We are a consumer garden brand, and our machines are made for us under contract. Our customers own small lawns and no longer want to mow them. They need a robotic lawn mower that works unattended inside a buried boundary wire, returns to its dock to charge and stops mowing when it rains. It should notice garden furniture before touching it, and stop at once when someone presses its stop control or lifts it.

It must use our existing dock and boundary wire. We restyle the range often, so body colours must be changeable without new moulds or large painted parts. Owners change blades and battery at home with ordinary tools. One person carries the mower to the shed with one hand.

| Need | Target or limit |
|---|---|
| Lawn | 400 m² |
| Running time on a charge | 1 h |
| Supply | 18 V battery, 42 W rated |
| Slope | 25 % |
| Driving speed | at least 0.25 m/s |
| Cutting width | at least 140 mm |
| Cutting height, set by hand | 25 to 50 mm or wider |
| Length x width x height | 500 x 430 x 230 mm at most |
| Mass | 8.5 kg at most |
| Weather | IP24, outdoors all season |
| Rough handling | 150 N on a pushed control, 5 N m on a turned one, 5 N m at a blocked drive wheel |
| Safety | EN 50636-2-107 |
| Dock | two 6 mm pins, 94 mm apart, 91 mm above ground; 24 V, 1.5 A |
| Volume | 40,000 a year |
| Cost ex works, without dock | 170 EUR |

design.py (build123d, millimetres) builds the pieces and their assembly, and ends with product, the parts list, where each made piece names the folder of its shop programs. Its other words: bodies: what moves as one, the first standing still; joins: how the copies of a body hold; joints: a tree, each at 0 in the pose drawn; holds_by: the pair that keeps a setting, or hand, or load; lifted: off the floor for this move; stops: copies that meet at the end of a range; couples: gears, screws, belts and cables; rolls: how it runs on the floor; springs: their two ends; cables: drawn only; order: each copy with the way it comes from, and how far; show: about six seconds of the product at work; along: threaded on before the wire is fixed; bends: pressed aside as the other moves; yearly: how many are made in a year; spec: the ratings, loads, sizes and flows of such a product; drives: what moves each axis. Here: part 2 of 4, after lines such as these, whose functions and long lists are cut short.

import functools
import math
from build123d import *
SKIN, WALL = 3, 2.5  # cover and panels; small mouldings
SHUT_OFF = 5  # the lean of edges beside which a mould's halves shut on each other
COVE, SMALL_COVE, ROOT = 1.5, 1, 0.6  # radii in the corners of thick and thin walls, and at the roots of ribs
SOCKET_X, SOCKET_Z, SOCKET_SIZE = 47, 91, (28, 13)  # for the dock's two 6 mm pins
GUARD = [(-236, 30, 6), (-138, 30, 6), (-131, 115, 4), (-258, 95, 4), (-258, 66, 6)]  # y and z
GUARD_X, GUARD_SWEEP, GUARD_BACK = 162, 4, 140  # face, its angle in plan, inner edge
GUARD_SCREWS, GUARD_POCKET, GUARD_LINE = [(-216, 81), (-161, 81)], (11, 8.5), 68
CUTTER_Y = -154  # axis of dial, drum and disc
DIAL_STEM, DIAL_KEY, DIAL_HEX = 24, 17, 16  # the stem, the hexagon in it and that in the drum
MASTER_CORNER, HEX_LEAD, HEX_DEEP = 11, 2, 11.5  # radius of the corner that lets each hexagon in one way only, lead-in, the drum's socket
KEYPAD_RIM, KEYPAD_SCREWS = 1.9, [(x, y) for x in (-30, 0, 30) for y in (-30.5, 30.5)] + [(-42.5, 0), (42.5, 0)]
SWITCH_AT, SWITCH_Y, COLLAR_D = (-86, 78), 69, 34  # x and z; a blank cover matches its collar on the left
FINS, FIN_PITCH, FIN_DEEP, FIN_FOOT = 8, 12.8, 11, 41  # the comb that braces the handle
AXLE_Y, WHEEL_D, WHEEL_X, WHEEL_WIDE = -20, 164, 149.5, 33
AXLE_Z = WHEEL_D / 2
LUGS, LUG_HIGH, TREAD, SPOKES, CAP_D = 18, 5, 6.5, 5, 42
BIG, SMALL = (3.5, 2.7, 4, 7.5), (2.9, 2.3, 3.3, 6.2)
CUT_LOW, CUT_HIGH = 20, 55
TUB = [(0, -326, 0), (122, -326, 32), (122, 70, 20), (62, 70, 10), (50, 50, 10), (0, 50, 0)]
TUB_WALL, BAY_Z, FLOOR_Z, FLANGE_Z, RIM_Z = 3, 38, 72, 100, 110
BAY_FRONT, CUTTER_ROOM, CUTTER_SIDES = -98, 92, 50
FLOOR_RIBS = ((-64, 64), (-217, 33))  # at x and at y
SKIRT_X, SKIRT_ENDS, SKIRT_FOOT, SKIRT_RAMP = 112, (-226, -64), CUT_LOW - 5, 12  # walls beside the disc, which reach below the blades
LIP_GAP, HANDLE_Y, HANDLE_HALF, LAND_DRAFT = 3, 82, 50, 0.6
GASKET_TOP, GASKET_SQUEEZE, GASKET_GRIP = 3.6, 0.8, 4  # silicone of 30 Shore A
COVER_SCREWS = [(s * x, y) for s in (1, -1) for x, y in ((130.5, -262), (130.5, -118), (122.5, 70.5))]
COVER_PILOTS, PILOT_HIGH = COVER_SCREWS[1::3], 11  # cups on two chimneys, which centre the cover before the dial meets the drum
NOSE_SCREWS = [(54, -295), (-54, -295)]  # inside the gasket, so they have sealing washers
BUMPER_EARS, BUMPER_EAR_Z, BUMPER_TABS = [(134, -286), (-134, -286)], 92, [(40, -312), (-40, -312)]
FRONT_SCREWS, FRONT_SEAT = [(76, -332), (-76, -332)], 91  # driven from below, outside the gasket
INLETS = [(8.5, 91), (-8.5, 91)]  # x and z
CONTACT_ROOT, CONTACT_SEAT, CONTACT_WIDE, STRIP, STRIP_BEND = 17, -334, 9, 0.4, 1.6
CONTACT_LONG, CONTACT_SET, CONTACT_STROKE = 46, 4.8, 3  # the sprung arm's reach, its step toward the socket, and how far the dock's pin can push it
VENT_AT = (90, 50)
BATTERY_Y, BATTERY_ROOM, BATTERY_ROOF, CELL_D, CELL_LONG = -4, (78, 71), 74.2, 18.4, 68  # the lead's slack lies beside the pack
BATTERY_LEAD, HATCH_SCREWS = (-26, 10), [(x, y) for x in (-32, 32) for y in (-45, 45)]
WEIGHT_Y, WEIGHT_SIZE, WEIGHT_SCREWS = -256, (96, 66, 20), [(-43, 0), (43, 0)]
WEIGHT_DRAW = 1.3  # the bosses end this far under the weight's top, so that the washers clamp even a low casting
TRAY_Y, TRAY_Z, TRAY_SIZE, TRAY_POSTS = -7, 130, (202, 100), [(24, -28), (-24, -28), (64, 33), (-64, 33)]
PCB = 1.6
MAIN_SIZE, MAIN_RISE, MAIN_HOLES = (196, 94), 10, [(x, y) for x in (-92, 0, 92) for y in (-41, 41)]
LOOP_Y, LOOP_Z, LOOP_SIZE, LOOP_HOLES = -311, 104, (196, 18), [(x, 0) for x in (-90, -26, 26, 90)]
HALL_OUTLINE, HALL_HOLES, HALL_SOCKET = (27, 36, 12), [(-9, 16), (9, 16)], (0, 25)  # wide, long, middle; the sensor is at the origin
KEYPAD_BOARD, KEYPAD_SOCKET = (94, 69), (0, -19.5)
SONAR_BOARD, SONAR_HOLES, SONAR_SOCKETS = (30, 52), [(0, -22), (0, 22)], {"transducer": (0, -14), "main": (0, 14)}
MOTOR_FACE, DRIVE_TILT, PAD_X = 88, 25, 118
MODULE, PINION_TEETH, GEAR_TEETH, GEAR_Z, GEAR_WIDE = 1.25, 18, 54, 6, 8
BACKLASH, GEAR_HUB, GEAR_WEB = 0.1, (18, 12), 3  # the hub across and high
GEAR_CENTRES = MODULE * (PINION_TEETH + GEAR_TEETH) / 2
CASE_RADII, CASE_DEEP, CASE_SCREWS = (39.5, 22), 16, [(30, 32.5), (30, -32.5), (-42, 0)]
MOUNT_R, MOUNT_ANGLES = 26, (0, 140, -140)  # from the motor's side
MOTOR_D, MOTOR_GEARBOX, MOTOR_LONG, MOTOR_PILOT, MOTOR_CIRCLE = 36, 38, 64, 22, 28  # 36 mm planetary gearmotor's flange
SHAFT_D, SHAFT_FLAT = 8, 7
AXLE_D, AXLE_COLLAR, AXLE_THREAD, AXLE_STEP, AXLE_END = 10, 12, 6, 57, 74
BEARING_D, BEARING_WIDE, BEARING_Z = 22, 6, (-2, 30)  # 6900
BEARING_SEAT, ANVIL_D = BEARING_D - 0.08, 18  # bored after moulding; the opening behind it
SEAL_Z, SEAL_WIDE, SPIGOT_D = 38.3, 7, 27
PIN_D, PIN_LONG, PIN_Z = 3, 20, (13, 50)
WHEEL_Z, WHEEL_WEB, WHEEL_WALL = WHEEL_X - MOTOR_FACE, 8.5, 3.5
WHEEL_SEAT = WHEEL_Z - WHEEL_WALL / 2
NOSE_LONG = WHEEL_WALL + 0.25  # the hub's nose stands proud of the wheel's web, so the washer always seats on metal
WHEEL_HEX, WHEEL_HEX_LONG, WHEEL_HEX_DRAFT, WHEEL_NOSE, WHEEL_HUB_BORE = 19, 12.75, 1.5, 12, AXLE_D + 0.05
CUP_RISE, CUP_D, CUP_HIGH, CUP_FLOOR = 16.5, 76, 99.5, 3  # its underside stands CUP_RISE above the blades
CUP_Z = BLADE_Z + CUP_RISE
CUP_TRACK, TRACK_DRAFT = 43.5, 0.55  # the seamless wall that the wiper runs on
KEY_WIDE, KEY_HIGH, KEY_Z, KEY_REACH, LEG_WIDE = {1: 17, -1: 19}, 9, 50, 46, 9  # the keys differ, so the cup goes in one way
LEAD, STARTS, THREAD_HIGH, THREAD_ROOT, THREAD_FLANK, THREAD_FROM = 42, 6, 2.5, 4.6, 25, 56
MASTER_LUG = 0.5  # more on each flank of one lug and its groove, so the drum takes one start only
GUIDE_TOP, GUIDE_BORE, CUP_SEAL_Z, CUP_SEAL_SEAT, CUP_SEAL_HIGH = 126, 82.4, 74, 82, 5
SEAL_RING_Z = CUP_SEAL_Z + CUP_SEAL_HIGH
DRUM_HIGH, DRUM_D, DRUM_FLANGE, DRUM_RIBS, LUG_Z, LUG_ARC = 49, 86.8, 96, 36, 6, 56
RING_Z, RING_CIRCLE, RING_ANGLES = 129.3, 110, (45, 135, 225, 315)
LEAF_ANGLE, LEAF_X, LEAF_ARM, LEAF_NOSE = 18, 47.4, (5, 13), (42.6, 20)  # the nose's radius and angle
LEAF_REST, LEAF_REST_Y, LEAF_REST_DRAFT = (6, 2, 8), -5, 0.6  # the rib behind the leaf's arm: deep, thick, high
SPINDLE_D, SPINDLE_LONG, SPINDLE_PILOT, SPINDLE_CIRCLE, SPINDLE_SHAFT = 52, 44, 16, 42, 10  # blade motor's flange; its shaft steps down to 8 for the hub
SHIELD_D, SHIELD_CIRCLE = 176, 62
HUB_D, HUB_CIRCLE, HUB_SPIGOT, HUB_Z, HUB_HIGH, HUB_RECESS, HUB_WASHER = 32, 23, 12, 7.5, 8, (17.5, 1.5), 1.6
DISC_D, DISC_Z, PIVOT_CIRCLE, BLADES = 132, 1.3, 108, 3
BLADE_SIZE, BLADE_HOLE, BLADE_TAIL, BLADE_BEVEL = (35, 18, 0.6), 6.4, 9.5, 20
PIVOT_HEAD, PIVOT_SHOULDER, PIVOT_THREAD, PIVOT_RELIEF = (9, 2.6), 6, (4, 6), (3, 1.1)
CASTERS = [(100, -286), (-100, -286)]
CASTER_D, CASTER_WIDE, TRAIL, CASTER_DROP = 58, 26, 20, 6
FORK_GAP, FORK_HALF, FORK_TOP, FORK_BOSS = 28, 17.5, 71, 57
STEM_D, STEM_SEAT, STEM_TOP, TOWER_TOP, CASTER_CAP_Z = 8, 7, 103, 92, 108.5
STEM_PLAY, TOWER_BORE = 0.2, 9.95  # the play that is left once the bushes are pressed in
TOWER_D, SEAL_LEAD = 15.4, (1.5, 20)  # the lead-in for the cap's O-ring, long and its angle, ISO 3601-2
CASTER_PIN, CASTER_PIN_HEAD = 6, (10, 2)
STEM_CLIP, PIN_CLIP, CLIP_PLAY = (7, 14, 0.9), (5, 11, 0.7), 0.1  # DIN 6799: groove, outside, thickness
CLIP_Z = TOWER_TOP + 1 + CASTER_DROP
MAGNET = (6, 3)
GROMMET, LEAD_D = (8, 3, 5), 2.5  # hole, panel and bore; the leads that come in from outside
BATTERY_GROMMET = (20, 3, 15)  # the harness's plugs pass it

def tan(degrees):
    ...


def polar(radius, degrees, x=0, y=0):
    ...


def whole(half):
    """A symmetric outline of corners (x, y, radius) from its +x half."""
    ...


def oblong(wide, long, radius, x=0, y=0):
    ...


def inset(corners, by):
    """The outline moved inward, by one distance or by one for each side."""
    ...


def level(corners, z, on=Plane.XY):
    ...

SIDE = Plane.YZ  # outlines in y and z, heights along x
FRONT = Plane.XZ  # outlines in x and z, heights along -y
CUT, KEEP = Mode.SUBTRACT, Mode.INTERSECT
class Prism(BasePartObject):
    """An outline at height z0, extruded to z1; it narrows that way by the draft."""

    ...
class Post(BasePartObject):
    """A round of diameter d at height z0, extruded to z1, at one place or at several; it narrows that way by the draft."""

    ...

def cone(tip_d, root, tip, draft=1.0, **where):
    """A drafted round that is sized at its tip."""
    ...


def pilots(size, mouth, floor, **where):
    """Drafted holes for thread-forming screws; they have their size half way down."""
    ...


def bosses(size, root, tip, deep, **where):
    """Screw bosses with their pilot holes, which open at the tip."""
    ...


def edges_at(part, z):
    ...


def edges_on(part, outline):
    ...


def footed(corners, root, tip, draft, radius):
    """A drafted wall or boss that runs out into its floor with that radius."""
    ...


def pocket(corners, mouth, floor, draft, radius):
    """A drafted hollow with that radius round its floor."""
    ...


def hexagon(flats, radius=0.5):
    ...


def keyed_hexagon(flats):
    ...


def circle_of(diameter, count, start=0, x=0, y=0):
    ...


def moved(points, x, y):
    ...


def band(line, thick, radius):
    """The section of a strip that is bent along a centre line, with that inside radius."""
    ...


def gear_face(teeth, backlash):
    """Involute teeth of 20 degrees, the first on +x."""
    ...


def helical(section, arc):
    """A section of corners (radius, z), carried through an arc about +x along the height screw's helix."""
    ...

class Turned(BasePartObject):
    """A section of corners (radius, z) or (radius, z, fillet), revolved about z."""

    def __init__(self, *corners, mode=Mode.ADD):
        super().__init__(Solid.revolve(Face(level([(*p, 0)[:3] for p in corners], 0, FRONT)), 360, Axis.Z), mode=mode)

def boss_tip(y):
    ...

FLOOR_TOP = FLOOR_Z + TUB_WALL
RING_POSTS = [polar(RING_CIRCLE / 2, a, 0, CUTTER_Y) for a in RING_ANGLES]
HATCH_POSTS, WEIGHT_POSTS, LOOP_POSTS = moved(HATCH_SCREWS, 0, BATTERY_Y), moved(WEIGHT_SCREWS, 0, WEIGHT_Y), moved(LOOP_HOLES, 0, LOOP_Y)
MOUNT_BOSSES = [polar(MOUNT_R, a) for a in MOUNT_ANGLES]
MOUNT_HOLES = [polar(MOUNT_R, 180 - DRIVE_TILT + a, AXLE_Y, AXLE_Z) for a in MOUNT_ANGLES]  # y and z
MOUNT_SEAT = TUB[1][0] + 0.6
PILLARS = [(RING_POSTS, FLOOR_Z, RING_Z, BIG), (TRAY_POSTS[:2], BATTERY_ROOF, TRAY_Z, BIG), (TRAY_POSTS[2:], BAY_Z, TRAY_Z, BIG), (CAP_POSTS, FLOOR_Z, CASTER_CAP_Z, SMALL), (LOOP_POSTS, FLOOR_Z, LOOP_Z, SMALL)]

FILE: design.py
def chimneys(depth):
    """Hollow towers on the flange and on the floor, up which the cover's screws go."""
    with BuildPart() as towers:
        for places, foot in ((COVER_SCREWS, FLANGE_Z), (NOSE_SCREWS, FLOOR_Z)):
            for x, y in places:
                cone(7.4 + 2 * depth * 0.7, foot - 1 + depth / 3, boss_tip(y) - TUB_WALL + depth, 0.5, at=(x, y))
    return towers.part


@functools.cache
def tub_body(depth):
    """The tub's outside, or what lies depth inside it."""
    apex = CUTTER_Y + CUTTER_ROOM / math.cos(math.radians(CUTTER_SIDES))
    bay = whole([(0, -400, 0), (200, -400, 0), (200, BAY_FRONT, 0), ((apex - BAY_FRONT) / tan(CUTTER_SIDES), BAY_FRONT, 8), (0, apex, CUTTER_ROOM)])
    with BuildPart() as underneath:  # the room for casters and disc
        Prism(inset(bay, -depth), FLOOR_Z + depth, BAY_Z - 2, -2)
        fillet(edges_at(underneath, FLOOR_Z + depth), COVE + depth)
        Prism(inset(oblong(*BATTERY_ROOM, 4, 0, BATTERY_Y), -depth), BAY_Z - 2, BATTERY_ROOF + depth, 1)
        fillet(edges_at(underneath, BATTERY_ROOF + depth), SMALL_COVE + depth)
    with BuildPart() as body:
        Prism(inset(whole(TUB), depth - 12 * tan(1) * bool(depth)), FLANGE_Z + 12 * bool(depth), BAY_Z + depth, 1)
        fillet(body.edges().group_by(Axis.Z)[0], 5 - depth)
        add(underneath.part, mode=CUT)
        if depth == TUB_WALL:
            fillet(body.edges(Select.NEW), COVE)
    return body.part


def wall_holes():
    """The holes through the tub's upright walls."""
    with BuildPart() as holes:
        for s in (1, -1):
            Post(SPIGOT_D + 0.3, s * (PAD_X - 1), s * (PAD_X + 8), -1, (AXLE_Y, AXLE_Z), SIDE)
            Post(BIG[2], s * (PAD_X - 1), s * (PAD_X + 8), 0, MOUNT_HOLES, SIDE)
            pilots(BIG, s * (GUARD_BACK + 1), s * (TUB[1][0] + 0.5), at=GUARD_SCREWS, on=SIDE)
        Post(GROMMET[0], 320, 330, 0, INLETS, FRONT)
        Post(20, -SWITCH_Y + 6, -SWITCH_Y - 3, 0, SWITCH_AT, FRONT)  # round rocker switch, hole 20
        Post(COLLAR_D - 6, -SWITCH_Y, -SWITCH_Y - 5, -10, SWITCH_AT, FRONT)
    return holes.part


def make_chassis_tub():
    rim, grip = whole(TUB), oblong(2 * HANDLE_HALF + 50, 30, 4, 0, HANDLE_Y - 15)
    with BuildPart() as handle:
        add(footed(oblong(2 * HANDLE_HALF, 3.4, 1.2, 0, HANDLE_Y - 2.2), FLANGE_Z, FLANGE_Z - 14, 1, COVE))
        Prism(grip, FLANGE_Z, FLANGE_Z - 14, 0, mode=KEEP)
        Prism(grip, FLANGE_Z, FLANGE_Z + TUB_WALL, 0)
    with BuildPart() as flange:
        Prism(inset(rim, -LIP_GAP - 2.5), FLANGE_Z, RIM_Z + GASKET_TOP, 1)
        Prism(inset(rim, -LIP_GAP), FLANGE_Z + TUB_WALL, RIM_Z + 5, -1, mode=CUT)  # channel for the gasket
        Prism(rim, FLANGE_Z, RIM_Z, 1)
        fillet(edges_at(flange, FLANGE_Z + TUB_WALL), LIP_GAP / 2 - 0.2)
        add(handle.part)
        Post(14, FLANGE_Z, FLANGE_Z + TUB_WALL, 0, COVER_SCREWS + BUMPER_EARS)
        cone(BIG[3], FLANGE_Z, BUMPER_EAR_Z, at=BUMPER_EARS)
        Post(9, FLANGE_Z, FLANGE_Z + 4.5, 1, FRONT_SCREWS)
        cone(BIG[3], FLANGE_Z, FRONT_SEAT, at=FRONT_SCREWS)
    with BuildPart() as skirts:  # their ends are ramps, which ride over the turf
        front, rear = SKIRT_ENDS
        for s in (1, -1):
            add(footed(oblong(TUB_WALL + 0.4, rear - front, 1, s * SKIRT_X, (front + rear) / 2), FLOOR_Z, SKIRT_FOOT, 0.6, COVE))
        for end, way in ((front, 1), (rear, -1)):
            Prism([(end, SKIRT_FOOT, 0), (end + way * SKIRT_RAMP, SKIRT_FOOT, 0), (end, SKIRT_FOOT + SKIRT_RAMP, 0)], -130, 130, 0, SIDE, CUT)
    with BuildPart() as fins:
        with GridLocations(FIN_PITCH, 0, FINS, 1):
            Prism(oblong(2.5, FIN_DEEP + 3, 0, 0, TUB[-1][1] + (FIN_DEEP - 3) / 2), FLANGE_Z + 1, FIN_FOOT, 0.55)
    with BuildPart() as tail:
        blank = (-SWITCH_AT[0], SWITCH_AT[1])
        Post(COLLAR_D, 1.5 - SWITCH_Y, -SWITCH_Y - 3.5, 3, [SWITCH_AT, blank], FRONT)
        Post(COLLAR_D - 5, -SWITCH_Y - 1.2, -SWITCH_Y - 4, -10, blank, FRONT, CUT)
    with BuildPart() as pads:  # on the outside
        add([skirts.part, tail.part])
        Post(20.6, FLOOR_Z + 1, FLOOR_Z - 5, 1, CASTERS)  # keeps the wheel's spray off the stem
        Post(17.2, FLOOR_Z, FLOOR_Z - 5, -1, CASTERS, mode=CUT)
        for s in (1, -1):
            for y, _ in GUARD_SCREWS:  # a web backs the guard from top to bottom
                Prism([(y - 1.3, GUARD[0][1], 0), (y + 1.3, GUARD[0][1], 0), (y + 1.6, FLANGE_Z + 1, 0), (y - 1.6, FLANGE_Z + 1, 0)], s * SKIRT_X, s * GUARD_BACK, 0.6, SIDE)
            cone(BIG[3], s * (TUB[1][0] - 2), s * GUARD_BACK, at=GUARD_SCREWS, on=SIDE)
            cone(9, s * (TUB[1][0] - 2), s * MOUNT_SEAT, 10, at=MOUNT_HOLES, on=SIDE)
            Prism(oblong(2.6, CONTACT_WIDE, 0, s * SOCKET_X, SOCKET_Z), -TUB[0][1] - 1.5, -CONTACT_SEAT + CONTACT_SET - STRIP / 2 - CONTACT_STROKE, 1, FRONT)  # the contact's backstop
    with BuildPart() as collar:  # ties the drum ring's posts together
        with Locations((0, CUTTER_Y, 0)):
            half = [(3.2, FLOOR_Z + 1, 0), (3.2, FLOOR_TOP, 0), (1.5, FLOOR_TOP, COVE), (0.95, GUIDE_TOP - 2, 0)]
            Turned(*moved(whole(half), RING_CIRCLE / 2, 0))
            Prism(oblong(140, 50, 0), FLOOR_Z + 8, GUIDE_TOP, -3, mode=CUT)  # the motor's leads swing here
    with BuildPart() as ribs:
        for x in FLOOR_RIBS[0]:
            Prism(oblong(2.4, 400, 0, x, -130), BAY_Z, FLOOR_Z + 14, 0.5)
        for y in FLOOR_RIBS[1]:
            Prism(oblong(260, 2.4, 0, 0, y), BAY_Z, FLOOR_Z + 14, 0.5)
        Prism(oblong(300, 200, 0, 0, BAY_FRONT + 100), BAY_Z + 22, 100, -1, mode=CUT)  # low in the drive bay
        Prism(oblong(300, 100, 0, 0, AXLE_Y - 8), BAY_Z + TUB_WALL, 100, -1, mode=CUT)
        add(tub_body(TUB_WALL / 2), mode=KEEP)
    with BuildPart() as fittings:
        add([collar.part, ribs.part, chimneys(TUB_WALL)])
        with Locations((0, CUTTER_Y, 0)):  # guide for the motor cup
            r = GUIDE_BORE / 2 + 3.1
            Turned((0, FLOOR_Z + 1), (r + 2, FLOOR_Z + 1), (r + 2, FLOOR_TOP), (r, FLOOR_TOP, COVE), (r - 0.46, GUIDE_TOP), (0, GUIDE_TOP))
        for places, foot, top, size in PILLARS:
            cone(size[3], foot + 1, top, 2, at=places)
        cone(TOWER_D, FLOOR_Z + 1, TOWER_TOP - SEAL_LEAD[0], 0.6, at=CASTERS)
        Post(TOWER_D, TOWER_TOP - SEAL_LEAD[0], TOWER_TOP, SEAL_LEAD[1], CASTERS)
        cone(BIG[3], FLOOR_Z + 1, FLOOR_Z + 14, at=BUMPER_TABS)
        cone(BIG[3], BAY_Z + 1, BAY_Z + 13, at=HATCH_POSTS)
        cone(BIG[3], FLOOR_Z + 1, FLOOR_TOP + WEIGHT_SIZE[2] - WEIGHT_DRAW, 0.6, at=WEIGHT_POSTS)
        bay = BAY_Z + TUB_WALL
        for y, z in MOUNT_HOLES:  # a land for each boss of the gear cover; the lowest is widened for the O-ring
            y, wide = (AXLE_Y, 40) if z < AXLE_Z else (y, BIG[3] + 1.2)
            face = PAD_X - (z - BIG[3] / 2 - bay) * tan(LAND_DRAFT)
            with Locations(*[(s * (face + 1.15), y) for s in (1, -1)]):
                Prism(oblong(2.3, wide, 0), bay, FLANGE_Z + 2, LAND_DRAFT)
        with Locations((0, BATTERY_Y)), GridLocations(3 * CELL_D + 3, BATTERY_ROOM[1] - 3.5, 2, 2):  # ribs hold the pack's corners
            Prism(oblong(2.2, 6.5, 0), BATTERY_ROOF + 1, BAY_Z + 4, 0.5)
        for x, y in COVER_PILOTS:
            Post(BIG[3] + 4.1, boss_tip(y), boss_tip(y) + PILOT_HIGH, 0.5, (x, y))
            Post(BIG[3] + 0.4, boss_tip(y), boss_tip(y) + PILOT_HIGH, -4, (x, y), mode=CUT)
    with BuildPart() as holes:
        add(chimneys(0))
        Post(BIG[2], FLANGE_Z, 180, at=COVER_SCREWS + NOSE_SCREWS)
        pilots(BIG, BUMPER_EAR_Z, FLANGE_Z + 4, at=BUMPER_EARS)
        pilots(BIG, FRONT_SEAT, FRONT_SEAT + 11.3, at=FRONT_SCREWS)
        pilots(BIG, FLOOR_Z - 1, FLOOR_Z + 11.5, at=BUMPER_TABS)
        pilots(BIG, BAY_Z - 1, BAY_Z + 10.5, at=HATCH_POSTS)
        pilots(BIG, FLOOR_TOP + WEIGHT_SIZE[2], FLOOR_TOP + 2, at=WEIGHT_POSTS)
        for places, foot, top, size in PILLARS:  # cored from below up to their screw holes
            pilots(size, top + 1, top - 12.5, at=places)
            cone(size[1] + 1.2, foot - 1, top - 15, 2, at=places)
        Post(TOWER_BORE, FLOOR_Z - 1, TOWER_TOP + 1, at=CASTERS)
        with Locations(*CASTERS):  # air reaches the cap past both bushes, so that a wet stem drops freely
            Prism(oblong(1.6, 2, 0, 0, -TOWER_BORE / 2), FLOOR_Z - 1, TOWER_TOP + 1, 0)
            for z in (FLOOR_Z, TOWER_TOP):
                Prism(oblong(1.6, 4, 0, 0, -6.4), z - 0.8, z + 0.8, 0)
        Post(BATTERY_GROMMET[0], BATTERY_ROOF - 1, BATTERY_ROOF + 4, at=BATTERY_LEAD)
        Post(GROMMET[0], BAY_Z - 1, BAY_Z + 4, at=VENT_AT)
        with Locations((0, CUTTER_Y, 0)):
            Turned((0, FLOOR_Z - 1), (CUP_D / 2 + 1.6, FLOOR_Z - 1), (CUP_D / 2 + 1.6, CUP_SEAL_Z), (CUP_SEAL_SEAT / 2, CUP_SEAL_Z), (CUP_SEAL_SEAT / 2 + 0.05, SEAL_RING_Z),
                   (GUIDE_BORE / 2, SEAL_RING_Z), (GUIDE_BORE / 2 + 0.45, GUIDE_TOP + 1), (0, GUIDE_TOP + 1))
            for s, wide in KEY_WIDE.items():  # slots for the cup's keys
                Prism(oblong(20, wide + 0.3, 0, s * (KEY_REACH - 8)), CUT_LOW + CUP_RISE + KEY_Z - KEY_HIGH / 2, GUIDE_TOP + 1, -0.5)
            Prism(oblong(LEG_WIDE + 0.3, 2 * KEY_REACH + 4, 0), SEAL_RING_Z, GUIDE_TOP + 1, -0.6)  # and for the seal ring's legs
        add(wall_holes())
    with BuildPart() as tub:
        add(tub_body(0))
        add(flange.part)
        fillet(edges_on(tub, level(rim, FLANGE_Z)), COVE)
        add(fins.part)
        fillet(tub.edges(Select.NEW).filter_by(lambda edge: abs((edge % 0.5).X) < 0.5), SMALL_COVE)  # along the fins' flanks
        add(pads.part)
        add(tub_body(TUB_WALL), mode=CUT)
        add(fittings.part)
        add(holes.part, mode=CUT)
    return tub.part


def make_rim_gasket():
    rim = whole(TUB)
    with BuildPart() as gasket:
        Prism(inset(rim, -2), RIM_Z - GASKET_GRIP, RIM_Z + GASKET_TOP, 2)
        Prism(inset(rim, TUB_WALL + 1.8), RIM_Z - GASKET_GRIP, RIM_Z + GASKET_TOP, -2, mode=CUT)
        with BuildPart(mode=CUT):  # groove that grips the rim
            Prism(inset(rim, 0.1), RIM_Z - GASKET_GRIP, RIM_Z, 1)
            Prism(inset(rim, TUB_WALL - 0.1), RIM_Z - GASKET_GRIP, RIM_Z, -1, mode=CUT)
    return gasket.part


def make_battery_hatch():
    """Its inner face lies on z = 0."""
    with BuildPart() as hatch:
        Prism(oblong(BATTERY_ROOM[0] + 15, BATTERY_ROOM[1] + 30, 8), 0, -TUB_WALL, 10)
        Post(7, 0, 1, 0, HATCH_SCREWS)  # these set the gasket's squeeze
        Prism(inset(oblong(*BATTERY_ROOM, 4), 0.3), 0, 2.5, 2)
        Prism(inset(oblong(*BATTERY_ROOM, 4), 2.3), 0, 2.5, -2, mode=CUT)
        with GridLocations(0, 20, 1, 3):
            Prism(oblong(BATTERY_ROOM[0] - 3, 2, 0), 0, 2.5, 1)
        Post(BIG[2], -4, 2, at=HATCH_SCREWS, mode=CUT)
    return hatch.part


HATCH_GASKET = [inset(oblong(*BATTERY_ROOM, 4), by) for by in (-5, -0.5)], 1.5


def make_hatch_gasket():
    with BuildPart() as gasket:
        Prism(HATCH_GASKET[0][0], 0, HATCH_GASKET[1], 0)
        Prism(HATCH_GASKET[0][1], 0, HATCH_GASKET[1], 0, mode=CUT)
    return gasket.part


def make_nose_weight():
    with BuildPart() as weight:
        Prism(oblong(*WEIGHT_SIZE[:2], 14), 0, WEIGHT_SIZE[2], 3)
        fillet(weight.edges().group_by(Axis.Z)[-1], 3)
        for x, y in WEIGHT_SCREWS:
            Prism(oblong(30, 9.6, 4.5, x + math.copysign(10.2, x), y), 0, WEIGHT_SIZE[2], -2, mode=CUT)
    return weight.part


def make_board_tray():
    with BuildPart() as tray:
        Prism(oblong(*TRAY_SIZE, 6), 0, 7, 1)
        Prism(inset(oblong(*TRAY_SIZE, 6), WALL), 7, WALL, 1, mode=CUT)
        with GridLocations(0, 26, 1, 2):
            Prism(oblong(TRAY_SIZE[0] - 3, 2.2, 0), WALL, 7, 1)
        with GridLocations(46, 0, 4, 1):
            Prism(oblong(36, 16, 4), 0, WALL, 0, mode=CUT)  # air to the board's underside
        bosses(SMALL, 1, MAIN_RISE, 8.6, at=MAIN_HOLES)
        Post(BIG[2], 0, WALL, at=moved(TRAY_POSTS, 0, -TRAY_Y), mode=CUT)
    return tray.part


def bare_board(wide, long, holes, middle=0.0):
    with BuildPart() as board:
        Prism(oblong(wide, long, 2, 0, middle), 0, PCB, 0)
        Post(3.2, 0, PCB, at=holes, mode=CUT)
    return board.part


def make_main_board():
    return bare_board(*MAIN_SIZE, MAIN_HOLES)


def make_loop_board():
    return bare_board(*LOOP_SIZE, LOOP_HOLES)


def make_hall_board():
    return bare_board(*HALL_OUTLINE[:2], HALL_HOLES, HALL_OUTLINE[2])


def make_keypad_board():
    return bare_board(*KEYPAD_BOARD, KEYPAD_SCREWS)


def make_sonar_board():
    return bare_board(*SONAR_BOARD, SONAR_HOLES)


# ======== Wheel drive ========
PAD_Z = PAD_X - MOTOR_FACE
MOTOR_SCREWS = circle_of(MOTOR_CIRCLE, 4, 45, GEAR_CENTRES)


def case_outline():
    """Round the gear and round the pinion."""
    big, small = CASE_RADII
    side = math.degrees(math.acos((big - small) / GEAR_CENTRES))
    corner = lambda r, a, b, x: (*polar(r / math.cos(math.radians(b - a) / 2), (a + b) / 2, x), r)
    return [corner(small, -side, side, GEAR_CENTRES), corner(big, side, 180, 0), corner(big, 180, 360 - side, 0)]


def make_gear_case():
    """Open behind the sealed bearing, so that an anvil backs its inner ring and the axle under the press."""
    seat = BEARING_Z[0]
    with BuildPart() as case:
        Prism(case_outline(), CASE_DEEP, 0, 1)
        fillet(edges_at(case, 0), WALL)
        Post(BIG[3] + 0.5, CASE_DEEP, 0, 1, CASE_SCREWS)
        Turned((0, 1), (BEARING_D / 2 + 4, 1), (BEARING_D / 2 + 4, 0), (BEARING_D / 2 + 2.5, 0, SMALL_COVE), (BEARING_D / 2 + 2.4, seat - 3.5), (0, seat - 3.5))
        add(pocket(inset(case_outline(), WALL), CASE_DEEP, WALL, 1, WALL / 2), mode=CUT)
        Post(BEARING_D + 5, WALL, seat + BEARING_WIDE, 1)
        Turned((0, seat - 3.5), (ANVIL_D / 2 - 0.1, seat - 3.5), (ANVIL_D / 2, seat), (BEARING_SEAT / 2, seat), (BEARING_SEAT / 2, seat + 5.5), (BEARING_D / 2 + 0.5, seat + BEARING_WIDE), (0, seat + BEARING_WIDE), mode=CUT)
        Post(MOTOR_PILOT + 0.15, 0, WALL, at=(GEAR_CENTRES, 0), mode=CUT)
        Post(3.4, 0, WALL, at=MOTOR_SCREWS, mode=CUT)
        pilots(BIG, CASE_DEEP, 2, at=CASE_SCREWS, mode=CUT)
    return case.part


def make_gear_cover():
    """Carries the outer bearing and the lip seal through the tub's wall."""
    top, bore, end, shoulder = CASE_DEEP + WALL, BEARING_SEAT / 2, SEAL_Z + SEAL_WIDE + 0.3, BEARING_Z[1] + BEARING_WIDE
    with BuildPart() as cover:
        Prism(case_outline(), CASE_DEEP, top, 0)
        Post(BIG[3] + 0.5, CASE_DEEP, top, 0, CASE_SCREWS)
        Prism(inset(case_outline(), WALL + 0.15), CASE_DEEP, CASE_DEEP - 1.5, 3)  # lip that locates it in the case
        Prism(inset(case_outline(), WALL + 1.65), CASE_DEEP, CASE_DEEP - 1.5, -3, mode=CUT)
        Turned((0, top - 1), (21, top - 1), (21, top), (19.6, top, SMALL_COVE), (19.4, PAD_Z), (17.55, PAD_Z), (17.5, PAD_Z - 2.1, ROOT / 2), (SPIGOT_D / 2, PAD_Z - 2.1, ROOT / 2), (SPIGOT_D / 2 - 0.17, end - 0.5), (SPIGOT_D / 2 - 0.6, end), (0, end))
        with Locations(*[Rot(0, 0, a) for a in MOUNT_ANGLES]):
            Prism(oblong(7, 2.2, 0, MOUNT_R - 5.5), top, PAD_Z - 2, 1)
        bosses(BIG, top, PAD_Z, 11, at=MOUNT_BOSSES)
        Turned((0, CASE_DEEP), (16.7, CASE_DEEP), (16.5, PAD_Z - 4.5, SMALL_COVE), (bore + 0.6, PAD_Z - 4.5), (bore + 0.1, PAD_Z - 3.9), (bore, BEARING_Z[1]), (bore, shoulder), (9.3, shoulder), (9.3, SEAL_Z),
               (bore, SEAL_Z), (bore, end - 0.8), (bore + 0.4, end), (0, end), mode=CUT)
        Post(BIG[2], CASE_DEEP, top, at=CASE_SCREWS, mode=CUT)
    return cover.part


def pin_slot(z, mouth, floor, long, draft, mode=CUT):
    """A slot along y with play for a cross pin at height z; it widens toward its mouth."""
    half = lambda at: PIN_D / 2 + 0.04 + math.copysign(1, mouth - z) * (at - z) * tan(draft)
    Prism([(-half(mouth), mouth, 0), (half(mouth), mouth, 0), (half(floor), floor, 0), (-half(floor), floor, 0)], -long / 2, long / 2, 0, FRONT, mode)


def make_wheel_gear():
    """Lies between the inner bearing's ring and the cross pin that drives it, and runs in the case's grease."""
    hub, high, bore, rim = GEAR_HUB[0] / 2, GEAR_HUB[1], AXLE_COLLAR / 2 + 0.04, MODULE * GEAR_TEETH / 2 - 4
    near, far, foot, pin = (GEAR_WIDE - GEAR_WEB) / 2, (GEAR_WIDE + GEAR_WEB) / 2, BEARING_Z[0] + BEARING_WIDE + 0.1 - GEAR_Z, PIN_Z[0] - GEAR_Z
    with BuildPart() as gear:
        add(Solid.extrude(gear_face(GEAR_TEETH, BACKLASH), (0, 0, GEAR_WIDE)))
        for face, floor in ((0, near), (GEAR_WIDE, far)):
            Turned((0, face), (rim, face), (rim - 0.2, floor, 0.8), (0, floor), mode=CUT)
            with PolarLocations((hub + rim) / 2, 6):
                Prism(oblong(rim - hub + 2, 1.8, 0), floor, face + math.copysign(0.5, floor - face), 2)
        Turned((0, foot), (hub - 2, foot), (hub - 0.1, foot + 1.2), (hub, near), (hub, far), (hub - 0.1, high), (0, high))
        Prism(oblong(PIN_D + 6, PIN_LONG + 6, 3), far, high, 1)
        Turned((0, foot), (bore, foot), (bore + 0.12, high - 0.6), (bore + 0.6, high), (0, high), mode=CUT)
        pin_slot(pin, high, pin - PIN_D / 2, PIN_LONG + 0.8, 1)
    return gear.part


PINION_Z, PINION_WIDE, PINION_PLAY = GEAR_Z - 0.5, GEAR_WIDE + 1, 0.04
LEAD_IN = 0.3  # at the mouth of a flatted hole


def flatted_hole(d, flat, z0, z1):
    with BuildPart() as hole:
        Post(d, z0, z1)
        Prism(oblong(d, d, 0, flat, 0), z0, z1, 0, mode=CUT)
    return hole.part


def make_pinion():
    with BuildPart() as pinion:
        add(Solid.extrude(gear_face(PINION_TEETH, BACKLASH), (0, 0, PINION_WIDE)))
        add(flatted_hole(SHAFT_D + PINION_PLAY, SHAFT_FLAT + PINION_PLAY, 0, PINION_WIDE), mode=CUT)  # bonded on the gearmotor's 8 mm flatted shaft
        Post(SHAFT_D + 2 * LEAD_IN, 0, 2, 45, mode=CUT)
    return pinion.part


AXLE = [(AXLE_D / 2 - 0.5, BEARING_Z[0]), (AXLE_D / 2, BEARING_Z[0] + 0.5), (AXLE_D / 2, BEARING_Z[0] + BEARING_WIDE), (AXLE_COLLAR / 2, BEARING_Z[0] + BEARING_WIDE),
        (AXLE_COLLAR / 2, BEARING_Z[1] - 0.5), (AXLE_COLLAR / 2 - 0.3, BEARING_Z[1]), (AXLE_D / 2, BEARING_Z[1]), (AXLE_D / 2, AXLE_STEP - 1.2), (AXLE_D / 2 - 0.4, AXLE_STEP)]
AXLE_RUN_OUT = AXLE_STEP + 4  # where the thread ends


def make_axle():
    with BuildPart() as axle:
        Turned((0, BEARING_Z[0]), *AXLE, (AXLE_THREAD / 2, AXLE_STEP), (AXLE_THREAD / 2, AXLE_END - 0.7), (AXLE_THREAD / 2 - 0.7, AXLE_END), (0, AXLE_END))
        Post(PIN_D - 0.02, -8, 8, at=[(0, z) for z in PIN_Z], on=FRONT, mode=CUT)
    return axle.part


def wheel_hexagon(more):
    """At the hub's back, with corners on the cross pin."""
    return [(y, x, r) for x, y, r in hexagon(WHEEL_HEX + 2 * more, 1 + more)]


def hub_slot(mode=CUT):
    pin = PIN_Z[1] - WHEEL_SEAT
    pin_slot(pin, -WHEEL_HEX_LONG, pin + PIN_D / 2 + 0.3, 2 * WHEEL_HEX, 4, mode)


def make_wheel_hub():
    """The nut clamps it on the axle's shoulder, and its nose keeps that load off the wheel's web, which lies on z = 0."""
    back, bore, step = -WHEEL_HEX_LONG, WHEEL_HUB_BORE / 2, AXLE_STEP - WHEEL_SEAT
    with BuildPart() as hub:
        Prism(wheel_hexagon(0), back, 0, WHEEL_HEX_DRAFT)
        Turned((0, 0), (WHEEL_NOSE / 2 + 1, -0.2), (WHEEL_NOSE / 2 + 1, 0), (WHEEL_NOSE / 2, 0, 0.5), (WHEEL_NOSE / 2 - 0.2, NOSE_LONG), (0, NOSE_LONG))
        Turned((0, back), (bore + 0.6, back), (bore, back + 0.6), (bore, step), (AXLE_THREAD / 2 + 0.5, step), (AXLE_THREAD / 2 + 0.1, NOSE_LONG), (0, NOSE_LONG), mode=CUT)
        hub_slot()
    return hub.part

HOOK_R, HOOK_SIZE, HOOK_BARB, HOOK_RELEASE = 17.8, (2.5, 6), 0.65, 70  # the cap's hooks: outer face, section, barb, slope of its back
RIM_R = WHEEL_D / 2 - LUG_HIGH - TREAD


def wheel_rim():
    """The rim's outside, with the ridge and keys that lock the tread."""
    half = WHEEL_WIDE / 2
    with BuildPart() as rim:
        Turned((0, -half), (RIM_R - 0.3, -half), (RIM_R, -1.2), (RIM_R + 1.45, -1), (RIM_R + 1.5, 0), (RIM_R + 1.45, 1), (RIM_R, 1.2), (RIM_R - 0.3, half), (0, half))
        for s, start in ((1, 0), (-1, 180 / LUGS)):
            with PolarLocations(RIM_R, LUGS, start):
                Prism(oblong(2.8, 2.8, 0), 0, s * (half - 4), 1)
    return rim.part


def make_drive_wheel():
    """About its middle; z points outward."""
    half, hub, w = WHEEL_WIDE / 2, CAP_D / 2, WHEEL_WALL
    near, far, inner, mouth = WHEEL_WEB - w / 2, WHEEL_WEB + w / 2, RIM_R - w, -w / 2 - WHEEL_HEX_LONG
    with BuildPart() as wheel:
        add(wheel_rim())
        Turned((0, -half), (0, -w / 2), (hub - 0.3, -w / 2, 2), (hub, near), (inner - 0.2, near, 1.5), (inner + 0.3, -half), mode=CUT)
        Turned((0, half), (inner + 0.3, half), (inner - 1.5, far, 1.5), (hub + 0.1, far), (hub, half - 1.5), (hub - 2.2, half - 1.5), (hub - 2.6, half - 2), (hub - 2.8, w / 2, 1), (0, w / 2), mode=CUT)
        Turned((55, far - 1), (55.2, far + 1.5), (57.2, far + 1.5), (57.4, far - 1))
        with PolarLocations((RIM_R + hub) / 2 - 1.5, SPOKES, 90):
            Prism(oblong(RIM_R - hub - 1, 3.2, 0), far - 1, far + 3.5, 8)
        with PolarLocations((RIM_R + hub) / 2 - 1.5, 2 * SPOKES):  # ribs and the socket for the hub
            Prism(oblong(RIM_R - hub, 2.6, 0), near + 1, -10, 1)
        with Locations(*[Rot(0, 0, 180 / SPOKES * k) for k in range(2 * SPOKES) if k % SPOKES]):
            Prism(oblong(11, 2.2, 0, hub - 5), -0.5, -9, 1)
        Prism(wheel_hexagon(2.7), mouth, -0.5, -0.6)
        Prism(wheel_hexagon(0.08), mouth, -w / 2, WHEEL_HEX_DRAFT, mode=CUT)
        Prism(wheel_hexagon(0.7), mouth, mouth + 0.8, 45, mode=CUT)
        Post(WHEEL_NOSE + 0.15, -w / 2, w / 2, mode=CUT)
        Post(WHEEL_NOSE + 1.3, -w / 2, 1 - w / 2, 45, mode=CUT)
        Prism(oblong(7, 5, 0, 0, 1 - hub), half - 3, half, -3, mode=CUT)  # notch to prise the cap off
        with PolarLocations(HOOK_R - HOOK_SIZE[0] / 2 - 0.5, 2):  # windows for the cap's hooks
            Prism(oblong(HOOK_SIZE[0] + 1.2, HOOK_SIZE[1] + 0.6, 0), -w / 2, w / 2 + 1, 0, mode=CUT)
    return wheel.part


def make_tread():
    """Moulded over the wheel's rim."""
    base, half = WHEEL_D / 2 - LUG_HIGH, WHEEL_WIDE / 2
    lug = [(base - 1.5, -2.4, 0), (WHEEL_D / 2, -1.7, 0.6), (WHEEL_D / 2, 1.7, 0.6), (base - 1.5, 2.4, 0)]
    with BuildPart() as tread:
        Turned((RIM_R - 1, -half), (base - 0.3, -half, 1), (base, -1.2), (base + 2, -1), (base + 2.05, 0), (base + 2, 1), (base, 1.2), (base - 0.3, half, 1), (RIM_R - 1, half))
        for s, start in ((1, 0), (-1, 180 / LUGS)):
            with PolarLocations(0, LUGS, start):
                Prism(lug, 0, s * (half - 0.6), 1)
        add(wheel_rim(), mode=CUT)
    return tread.part


def make_hub_cap():
    """Its shoulder lies on z = 0."""
    r, plug, catch, back = CAP_D / 2, CAP_D / 2 - 2.75, 1.5 - WHEEL_WIDE / 2 - WHEEL_WALL / 2, HOOK_R - HOOK_SIZE[0]
    barb = catch - HOOK_BARB / tan(HOOK_RELEASE)
    hook = [(back - 0.3, 2.5), (HOOK_R, 2.5), (HOOK_R, catch), (HOOK_R + HOOK_BARB, barb), (HOOK_R + HOOK_BARB, barb - 0.5), (HOOK_R - 0.7, barb - 3.2), (back, barb - 3.2)]
    with BuildPart() as hooks:  # they let go when the cap is prised at the wheel's notch
        with PolarLocations(0, 2):
            Prism([(*p, 0) for p in hook], -HOOK_SIZE[1], HOOK_SIZE[1], 0, FRONT)
        Prism(oblong(CAP_D, HOOK_SIZE[1], 0), 2.5, barb - 4, 0.7, mode=KEEP)
    with BuildPart() as cap:
        Turned((0, 2), (plug - 2, 2, 0.8), (plug - 1.8, -4), (plug - 0.5, -4), (plug - 0.06, -3), (plug, 0), (r, 0), (r - 0.1, 2, 1), (r - 3, 4.4, 1.5), (r - 5, 4.4), (r - 5.5, 3.8), (0, 4))
        add(hooks.part)
    return cap.part


# ======== Casters ========
FORK_CROWN = 62


def fork_gap():
    return Prism(oblong(FORK_GAP, 120, 0), FORK_CROWN, -10, -0.5, mode=Mode.PRIVATE)


def make_caster_fork():
    """About the stem's axis, with the floor at z = 0."""
    side = [(-11, FORK_CROWN + 3.2, 3), (16, FORK_CROWN + 3.2, 5), (TRAIL + 9.5, CASTER_D / 2 - 8, 7.5), (TRAIL - 5.5, CASTER_D / 2 - 8, 7.5)]
    with BuildPart() as fork:
        for s in (1, -1):
            Prism(side, 0, s * FORK_HALF, 1, SIDE)
        add(fork_gap(), mode=CUT)
        Post(13.5, FORK_CROWN, FORK_TOP)
        Post(13.5, FORK_CROWN, FORK_BOSS, 1)
        Post(STEM_SEAT - 0.04, FORK_BOSS, FORK_TOP, mode=CUT)
        Post(CASTER_PIN + 0.1, -20, 20, at=(TRAIL, CASTER_D / 2), on=SIDE, mode=CUT)
    return fork.part


def make_caster_wheel():
    r, half, bore = CASTER_D / 2, CASTER_WIDE / 2, CASTER_PIN / 2 + 0.1
    quarter = [(r - 0.8, half - 5, 8), (r - 2, half, 1), (r - 3.6, half), (r - 3.85, 1.4, 1), (bore + 2.8, 1.4, 1), (bore + 2.5, half + 0.6), (bore + 0.5, half + 0.6), (bore + 0.11, half + 0.2), (bore, 3)]
    with BuildPart() as wheel:
        Turned((r, 0), *quarter, *[(p[0], -p[1], *p[2:]) for p in reversed(quarter)])
        for s in (1, -1):
            with PolarLocations(r / 2 + 1, 6):
                Prism(oblong(r - 7.5, 2, 0), 0, s * (half - 3), 1)
    return wheel.part


STEM_FOOT, STEM_SHANK = FORK_BOSS + 1, STEM_D - STEM_PLAY
STEM_BLANK = [(0, STEM_TOP - MAGNET[1] / 2), (MAGNET[0] / 2 + 0.05, STEM_TOP - MAGNET[1] / 2), (MAGNET[0] / 2 + 0.05, STEM_TOP), (STEM_SHANK / 2 - 0.3, STEM_TOP), (STEM_SHANK / 2, STEM_TOP - 0.3),
              (STEM_SHANK / 2, FORK_TOP), (STEM_SEAT / 2, FORK_TOP), (STEM_SEAT / 2, STEM_FOOT + 1), (STEM_SEAT / 2 - 0.5, STEM_FOOT), (0, STEM_FOOT)]


def groove(d, z, wide):
    Turned((d / 2, z), (d, z), (d, z + wide), (d / 2, z + wide), mode=CUT)


def make_caster_stem():
    with BuildPart() as stem:
        Turned(*STEM_BLANK)
        groove(STEM_CLIP[0], CLIP_Z, STEM_CLIP[2] + CLIP_PLAY)
    return stem.part


CASTER_PIN_GRIP = 2 * FORK_HALF + 0.2
CASTER_PIN_BLANK = [(0, CASTER_PIN_HEAD[1]), (CASTER_PIN_HEAD[0] / 2 - 0.5, CASTER_PIN_HEAD[1]), (CASTER_PIN_HEAD[0] / 2, CASTER_PIN_HEAD[1] - 0.5), (CASTER_PIN_HEAD[0] / 2, 0), (CASTER_PIN / 2, 0),
                    (CASTER_PIN / 2, -CASTER_PIN_GRIP - 2.5), (CASTER_PIN / 2 - 0.5, -CASTER_PIN_GRIP - 3), (0, -CASTER_PIN_GRIP - 3)]


def make_caster_pin():
    with BuildPart() as pin:
        Turned(*CASTER_PIN_BLANK)
        groove(PIN_CLIP[0], -CASTER_PIN_GRIP - PIN_CLIP[2] - CLIP_PLAY, PIN_CLIP[2] + CLIP_PLAY)
    return pin.part


def make_caster_cap():
    """Closes the caster's tower and carries its Hall board."""
    reach = TOWER_TOP - 5 - CASTER_CAP_Z
    with BuildPart() as cap:
        Prism([(11, -11, 10), (11, 4, 2), (13.5, 10, 2), (13.5, 21, 4), (-13.5, 21, 4), (-13.5, 10, 2), (-11, 4, 2), (-11, -11, 10)], 0, 2, 0)
        Post(21.6, 0, reach, 0.6)
        Post(15.8, reach, 0, 0.5, mode=CUT)
        Post(18.7, reach, reach + 3.5, 1, mode=CUT)  # for its O-ring
        Post(19.7, reach, reach + SEAL_LEAD[0], SEAL_LEAD[1], mode=CUT)
        Post(SMALL[2], 0, 2, at=HALL_HOLES, mode=CUT)
    return cap.part


# ======== Cutter and height screw ========
PITCH = LEAD / STARTS
SHIELD_SCREWS, SPINDLE_SCREWS, HUB_SCREWS = circle_of(SHIELD_CIRCLE, 3, 90), circle_of(SPINDLE_CIRCLE, 3, 30), circle_of(HUB_CIRCLE, 3, 60)
PIVOTS = circle_of(PIVOT_CIRCLE, BLADES)


def thread_comb(masters):
    """The eight thread ridges on one side of the cup; the grooves named take the drum's master lug."""
    r, crest, teeth = CUP_D / 2, THREAD_ROOT / 2 - THREAD_HIGH * tan(THREAD_FLANK), []
    for k in range(-4, 4):
        z = GUIDE_TOP + LUG_Z - CUP_Z + (k + 0.5) * PITCH
        low, high = z + MASTER_LUG * (k in masters), z - MASTER_LUG * (k + 1 in masters)
        teeth += [(r + 0.1, low - THREAD_ROOT / 2), (r + THREAD_HIGH, low - crest), (r + THREAD_HIGH, high + crest), (r + 0.1, high + THREAD_ROOT / 2)]
    return helical([(r - 1, teeth[0][1]), *teeth, (r - 1, teeth[-1][1])], 140)


def key_window(s):
    """A lead of the motor leaves through each key, plug and all."""
    return Prism(oblong(KEY_WIDE[s] - 4, KEY_HIGH - 3.2, 0.8, 0, KEY_Z), s * (CUP_D / 2 - 5), s * KEY_REACH, -0.5, SIDE, Mode.PRIVATE)


def make_motor_cup():
    r, foot = CUP_D / 2, CUP_D / 2 - CUP_TRACK * tan(TRACK_DRAFT)
    with BuildPart() as thread:  # left out beside the mould's parting
        add(thread_comb([0]))
        add(thread_comb([-STARTS // 2, STARTS // 2]), rotation=(0, 0, 180))
        Prism([(50, -31, 0), (50, 31, 0), (0, 35, 0), (-50, 31, 0), (-50, -31, 0), (0, -35, 0)], THREAD_FROM, CUP_HIGH, 0, mode=KEEP)
        Turned((r + 1.3, CUP_HIGH), (r + 4, CUP_HIGH), (r + 4, CUP_HIGH - 2.7), mode=CUT)  # clears the radius under the drum's top
    with BuildPart() as cup:
        Turned((0, 0), (foot - 0.8, 0), (foot, 1.6), (r, CUP_TRACK), (r, CUP_HIGH), (0, CUP_HIGH))  # chamfer leads it into the wiper
        add(thread.part)
        for s, wide in KEY_WIDE.items():
            Prism(oblong(wide, KEY_HIGH, 1.5, 0, KEY_Z), s * (r - 4), s * KEY_REACH, 0, SIDE)
        Turned((0, CUP_FLOOR), (r - 3.05, CUP_FLOOR, 1), (r - 2.2, CUP_HIGH), (0, CUP_HIGH), mode=CUT)
        add([key_window(s) for s in KEY_WIDE], mode=CUT)
        cone(BIG[3] + 0.8, 1, 14, at=SHIELD_SCREWS)
        pilots(BIG, 0, 11.5, at=SHIELD_SCREWS, mode=CUT)
        Post(SPINDLE_PILOT + 0.15, 0, CUP_FLOOR, mode=CUT)
        Post(SPINDLE_PILOT + 5, CUP_FLOOR - 1.6, CUP_FLOOR, mode=CUT)  # O-ring under the motor's flange
        Post(4.5, 0, CUP_FLOOR, at=SPINDLE_SCREWS, mode=CUT)
    return cup.part


def make_cup_seal():
    """A wiper: its light lip points down, scrapes the cup clean and hardly drags. It stands on z = 0."""
    r, outside, high = CUP_D / 2, CUP_SEAL_SEAT / 2 + 0.3, CUP_SEAL_HIGH
    with BuildPart() as seal:
        Turned((r - 0.7, 0), (r + 0.4, 0), (r + 1.3, high - 2), (r + 1.8, high - 2), (r + 1.9, 0), (outside, 0), (outside - 0.05, high), (r + 0.7, high), (r - 0.7, 0.6))
    return seal.part


DRUM_BORE = CUP_D + 2 * THREAD_HIGH + 1.4


def drum_window():
    """The opening over a lug, through which the mould forms its upper flank."""
    half = LUG_ARC / 2 + 1
    with BuildPart() as window:
        Post(DRUM_BORE + 0.1, 0, DRUM_HIGH + 40, -0.6)
        Prism([(*polar(24, -half), 0), (*polar(70, -half), 0), (*polar(70, half), 0), (*polar(24, half), 0)], 0, DRUM_HIGH + 40, -SHUT_OFF, mode=KEEP)
        split(bisect_by=Plane((0, 0, LUG_Z), (1, 0, 0), (0, -LEAD / math.pi / (CUP_D + 2), 1)))
    return window.part


def make_height_drum():
    """Stands on z = 0."""
    r, tip, bore = DRUM_D / 2, CUP_D / 2 + 0.4, DRUM_BORE / 2
    half = lambda radius: (PITCH - THREAD_ROOT) / 2 + (radius - CUP_D / 2) * tan(THREAD_FLANK) - 0.25
    lug = lambda more: helical([(radius, LUG_Z + side * (half(radius) + more)) for radius, side in ((tip, -1), (bore + 0.6, -1), (bore + 0.6, 1), (tip, 1))], LUG_ARC)
    with BuildPart() as drum:
        Turned((bore + 0.5, 0), (DRUM_FLANGE / 2, 0), (DRUM_FLANGE / 2, 3), (r + 0.25, 3, SMALL_COVE), (r - 0.3, DRUM_HIGH, 1), (0, DRUM_HIGH), (0, DRUM_HIGH - WALL), (bore - 0.55, DRUM_HIGH - WALL, SMALL_COVE), (bore, 0.5))
        with PolarLocations(0, DRUM_RIBS, RING_ANGLES[0] + LEAF_ANGLE + LEAF_NOSE[1] + 180 / DRUM_RIBS):
            Post(3.1, 2, DRUM_HIGH - 4, 0.7, (0.2 - r, 0))  # the detent clicks over these
        with PolarLocations(0, 3):
            add(drum_window(), mode=CUT)
        for k, more in enumerate((MASTER_LUG, 0, 0)):
            add(lug(more), rotation=(0, 0, 120 * k))
        Post(DRUM_FLANGE, 0, -2, mode=CUT)
        add(footed(inset(keyed_hexagon(DIAL_HEX), -WALL), DRUM_HIGH - WALL, DRUM_HIGH - HEX_DEEP - WALL, 1, SMALL_COVE))  # socket for the dial's coupling
        add(pocket(keyed_hexagon(DIAL_HEX + 0.3), DRUM_HIGH, DRUM_HIGH - HEX_DEEP, 1, ROOT), mode=CUT)
        Prism(inset(keyed_hexagon(DIAL_HEX + 0.3), -1), DRUM_HIGH, DRUM_HIGH - HEX_LEAD, 30, mode=CUT)
    return drum.part


def make_drum_ring():
    """Holds the drum's flange down; its underside lies on z = 0."""
    r, (deep, thick, high) = DRUM_FLANGE / 2 + 0.3, LEAF_REST
    face = LEAF_X + STRIP / 2 - LEAF_ARM[0] * tan(LEAF_REST_DRAFT)
    with BuildPart() as ring:
        Turned((r - 2.8, 0), (r, 0), (r + 0.1, -3), (r + 2.1, -3), (r + 2.2, 0), (RING_CIRCLE / 2 + 6, 0), (RING_CIRCLE / 2 + 5.9, WALL, 0.8), (r - 2.8, WALL))
        Post(BIG[2], 0, WALL, at=moved(RING_POSTS, 0, -CUTTER_Y), mode=CUT)
        rest = footed(oblong(deep, thick, 0.6, face + deep / 2, LEAF_REST_Y), WALL, WALL + high, LEAF_REST_DRAFT, ROOT)
        add(rest, rotation=(0, 0, RING_ANGLES[0] + LEAF_ANGLE))  # the detent leaf bears on it, and so cannot turn away on its screw
    return ring.part


def make_seal_ring():
    """Lies on the wiper and guides the cup. Its two legs stand in slots of the guide, and the drum's flange keeps them down."""
    r = GUIDE_BORE / 2
    with BuildPart() as ring:
        Turned((CUP_D / 2 + 0.15, 0), (r - 0.15, 0), (r - 0.2, 2.8), (CUP_D / 2 + 0.8, 2.8), (CUP_D / 2 + 0.15, 2))
        for s in (1, -1):
            Prism(oblong(LEG_WIDE - 1, 3, 0, 0, s * (r - 0.3)), 0, 2.8, 1)
            Prism(oblong(LEG_WIDE, 3.4, 0.6, 0, s * (r + 1.7)), 0, GUIDE_TOP - SEAL_RING_Z - 0.2, 0.6)
    return ring.part


LEAF_HOLE = polar(RING_CIRCLE / 2, -LEAF_ANGLE)
LEAF_FOOT = [(LEAF_HOLE[0] + 5, STRIP / 2), (LEAF_X, STRIP / 2), (LEAF_X, LEAF_ARM[1])]  # x and z
LEAF_TIP = polar(*LEAF_NOSE)
LEAF_LINE = [(LEAF_X, LEAF_HOLE[1]), (LEAF_X, LEAF_TIP[1] - (LEAF_X - LEAF_TIP[0]) * tan(45 - LEAF_NOSE[1])), LEAF_TIP, polar(4.2, LEAF_NOSE[1] + 45, *LEAF_TIP)]  # x and y
LEAF_WIDE = 10


def make_detent_leaf():
    """About the drum's axis."""
    with BuildPart() as leaf:
        Prism(band(LEAF_FOOT, STRIP, STRIP_BEND), -LEAF_HOLE[1] - LEAF_WIDE / 2, -LEAF_HOLE[1] + LEAF_WIDE / 2, 0, FRONT)
        Prism(band(LEAF_LINE, STRIP, STRIP_BEND), *LEAF_ARM, 0)
        Post(BIG[2], -1, 1, at=LEAF_HOLE, mode=CUT)
    return leaf.part


def make_blade_shield():
    """Its top lies on z = 0."""
    r, hole = SHIELD_D / 2, SPINDLE_CIRCLE / 2 + 5
    with BuildPart() as shield:
        Turned((hole, 0), (r - 5, 0, 6), (r, -13), (r - WALL, -13), (r - 6.7, -WALL, 3.5), (hole, -WALL))
        Post(BIG[2], 0, -WALL, at=SHIELD_SCREWS, mode=CUT)
    return shield.part


def make_disc_hub():
    """Its face for the disc lies on z = 0."""
    with BuildPart() as hub:
        Turned((0, -WALL), (HUB_SPIGOT / 2 - 0.4, -WALL), (HUB_SPIGOT / 2, 0.4 - WALL), (HUB_SPIGOT / 2, 0), (HUB_D / 2, 0), (HUB_D / 2, HUB_HIGH - 0.5), (HUB_D / 2 - 0.5, HUB_HIGH), (0, HUB_HIGH))
        Post(HUB_RECESS[0], HUB_HIGH - HUB_RECESS[1], HUB_HIGH, mode=CUT)  # labyrinth round the motor's pilot
        add(flatted_hole(SHAFT_D + 0.02, SHAFT_FLAT + 0.02, -WALL, HUB_HIGH), mode=CUT)
        Post(SHAFT_D + 2 * LEAD_IN, HUB_HIGH - HUB_RECESS[1], HUB_HIGH - HUB_RECESS[1] - 2, 45, mode=CUT)  # the shaft's shoulder bears round it
        Post(4, 0, HUB_HIGH, at=HUB_SCREWS, mode=CUT)
    return hub.part


def make_blade_disc():
    """The blades' underside is z = 0."""
    r, seat = DISC_D / 2, HUB_Z - WALL
    with BuildPart() as disc:
        Turned((HUB_SPIGOT / 2 + 0.08, seat), (19, seat, 6), (34, DISC_Z, 12), (r, DISC_Z), (r - 0.1, DISC_Z + 5), (r - 2.3, DISC_Z + 5), (r - 2.4, DISC_Z + WALL, 1), (34.3, DISC_Z + WALL, 10), (19.3, HUB_Z, 8), (HUB_SPIGOT / 2 + 0.08, HUB_Z))
        cone(10, DISC_Z + 1, DISC_Z + 9.5, at=PIVOTS)
        with PolarLocations(49, 2 * BLADES, 30):
            Prism(oblong(31, 1.8, 0), DISC_Z + 1, DISC_Z + 4.8, 1)
        Post(5, DISC_Z, DISC_Z + 7.3, at=PIVOTS, mode=CUT)  # the catalogue hole of an M4 x 6 heat-set insert
        Post(4.5, 0, HUB_Z + 1, at=HUB_SCREWS, mode=CUT)
    return disc.part


BLADE = [(-BLADE_TAIL, -5, 1), (-BLADE_TAIL + 4, -BLADE_SIZE[1] / 2, 1), (BLADE_SIZE[0] - BLADE_TAIL, -BLADE_SIZE[1] / 2, 0.5),
         (BLADE_SIZE[0] - BLADE_TAIL, BLADE_SIZE[1] / 2, 0.5), (-BLADE_TAIL + 4, BLADE_SIZE[1] / 2, 1), (-BLADE_TAIL, 5, 1)]


def make_blade():
    half, thick = BLADE_SIZE[1] / 2, BLADE_SIZE[2]
    with BuildPart() as blade:
        Prism(BLADE, 0, thick, 0)
        Post(BLADE_HOLE, 0, thick, mode=CUT)
        for s in (1, -1):  # both long edges cut
            Prism([(s * half, 0, 0), (s * half, 1, 0), (s * (half - 1 / tan(BLADE_BEVEL)), 1, 0)], -20, 40, 0, SIDE, CUT)
    return blade.part


def pivot_profile(shank):
    """The blade screw, head up; its shoulder seats on z = 0."""
    head, high = PIVOT_HEAD[0] / 2, DISC_Z + PIVOT_HEAD[1]
    return [(0, high), (head - 1, high), (head, high - 1), (head, DISC_Z), (PIVOT_SHOULDER / 2, DISC_Z), (PIVOT_SHOULDER / 2, 0), (shank / 2, 0), (shank / 2, 0.4 - PIVOT_THREAD[1]), (shank / 2 - 0.4, -PIVOT_THREAD[1]), (0, -PIVOT_THREAD[1])]


PIVOT_SOCKET = (3, 2.2)  # across flats, deep


def make_blade_screw():
    with BuildPart() as screw:
        Turned(*pivot_profile(PIVOT_THREAD[0]))
        groove(PIVOT_RELIEF[0], -PIVOT_RELIEF[1], PIVOT_RELIEF[1])
        Prism(hexagon(PIVOT_SOCKET[0], 0), DISC_Z + PIVOT_HEAD[1], DISC_Z + PIVOT_HEAD[1] - PIVOT_SOCKET[1], 0, mode=CUT)
    return screw.part


# ======== Bought parts ========
def pan_screw(d, length, head, high, point):
    with BuildPart() as screw:
        Turned((0, -length), (d / 2 - point[0], -length), (d / 2, point[1] - length), (d / 2, 0), (head / 2, 0), (head / 2, 0.55 * high), (0.33 * head, high), (0, high))
        with PolarLocations(0, 2, 0, 180):
            Prism(oblong(0.55 * head, 0.13 * head, 0), 0.4 * high, high, 0, mode=CUT)
    return screw.part


def make_tapping_screw(d, length):
    return pan_screw(d, length, 1.9 * d, 0.83 * d, (0.4 * d, 0.8 * d))


def make_machine_screw(d, length):
    return pan_screw(d, length, *{3: (5.6, 2.4), 4: (8, 3.1)}[d], (0.12 * d, 0.12 * d))


def make_ring(bore, outside, high):
    """A washer or bearing ring."""
    with BuildPart() as ring:
        Post(outside, 0, high)
        Post(bore, 0, high, mode=CUT)
    return ring.part


def make_insert():
    """Drawn to its hole; the knurl, which stands out into the plastic, is left off."""
    with BuildPart() as insert:
        Post(PIVOT_THREAD[0] + 1, 0, -PIVOT_THREAD[1])
        Post(PIVOT_THREAD[0], 0, -PIVOT_THREAD[1], mode=CUT)
    return insert.part


def make_round(d, high):
    """A dowel pin or magnet."""
    with BuildPart() as pin:
        Post(d, 0, high)
        chamfer(pin.edges().filter_by(GeomType.CIRCLE), 0.2)
    return pin.part


def make_o_ring(bore, cord):
    with BuildPart() as ring:
        Torus((bore + cord) / 2, cord / 2)
    return ring.part


def make_lock_nut():
    with BuildPart() as nut:
        Prism(hexagon(10, 0), 0, 5.2, 0)
        Post(9.4, 5.2, 7, 20)
        Post(AXLE_THREAD, 0, 7, mode=CUT)
    return nut.part


def make_e_clip(bore, outside, thick):
    with BuildPart() as clip:
        add(make_ring(bore, outside, thick))
        Prism([(0, -0.42 * bore, 0), (outside, -0.6 * bore, 0), (outside, 0.6 * bore, 0), (0, 0.42 * bore, 0)], 0, thick, 0, mode=CUT)
    return clip.part


def make_shaft_seal():
    """Air side on z = 0."""
    r = AXLE_D / 2
    with BuildPart() as seal:
        Turned((r + 5.6, 0), (r + 6, 0.7), (r + 6, 6.3), (r + 5.6, 7), (r + 4.4, 7), (r + 4.3, 2), (r + 2.1, 2), (r + 2.5, 6.2), (r + 1.6, 6.6), (r, 5), (r + 1.4, 2), (r, 0.7), (r, 0.3), (r + 1.5, 0))
    return seal.part


def make_bush():
    """The flange's back lies on z = 0."""
    with BuildPart() as bush:
        Turned((STEM_D / 2 + 0.02, -6.5), (4.7, -6.5), (5, -6), (5, 0), (7.5, 0), (7.5, 1), (STEM_D / 2 + 0.02, 1))
    return bush.part


def make_grommet(hole, panel, bore):
    waist = hole / 2 + 0.2
    with BuildPart() as grommet:
        Turned((bore / 2, -1.5), (hole / 2 + 1, -1.5), (hole / 2 + 1.5, 0), (waist, 0), (waist, panel), (hole / 2 + 1.5, panel), (hole / 2 + 1, panel + 1.5), (bore / 2, panel + 1.5))
    return grommet.part


def make_membrane_grommet(lead=0):
    """Its membrane grips a lead. Without one it is the vent, which lets the sounder be heard and the housing breathe."""
    with BuildPart() as grommet:
        add(make_grommet(*GROMMET))
        Post(GROMMET[0], -1.2, -0.5)
        if lead:
            Post(lead, -1.5, 0, mode=CUT)
    return grommet.part


def make_gearmotor():
    """Planetary gearbox, brushless motor and driver; the flange lies on z = 0."""
    r = MOTOR_D / 2
    with BuildPart() as motor:
        Turned((0, -MOTOR_LONG), (r - 1.5, -MOTOR_LONG), (r - 0.5, 1 - MOTOR_LONG), (r - 0.5, 6 - MOTOR_LONG), (r - 0.1, 6 - MOTOR_LONG), (r - 0.1, -MOTOR_GEARBOX - 0.6), (r - 0.7, -MOTOR_GEARBOX - 0.3), (r, -MOTOR_GEARBOX),
               (r, -8.6), (r - 0.4, -8.3), (r, -8), (r, -0.4), (r - 0.4, 0), (MOTOR_PILOT / 2, 0), (MOTOR_PILOT / 2, WALL), (0, WALL))
        Post(3, -7, 0, at=circle_of(MOTOR_CIRCLE, 4, 45), mode=CUT)
        Post(SHAFT_D + 0.1, -20, WALL, mode=CUT)
    return motor.part
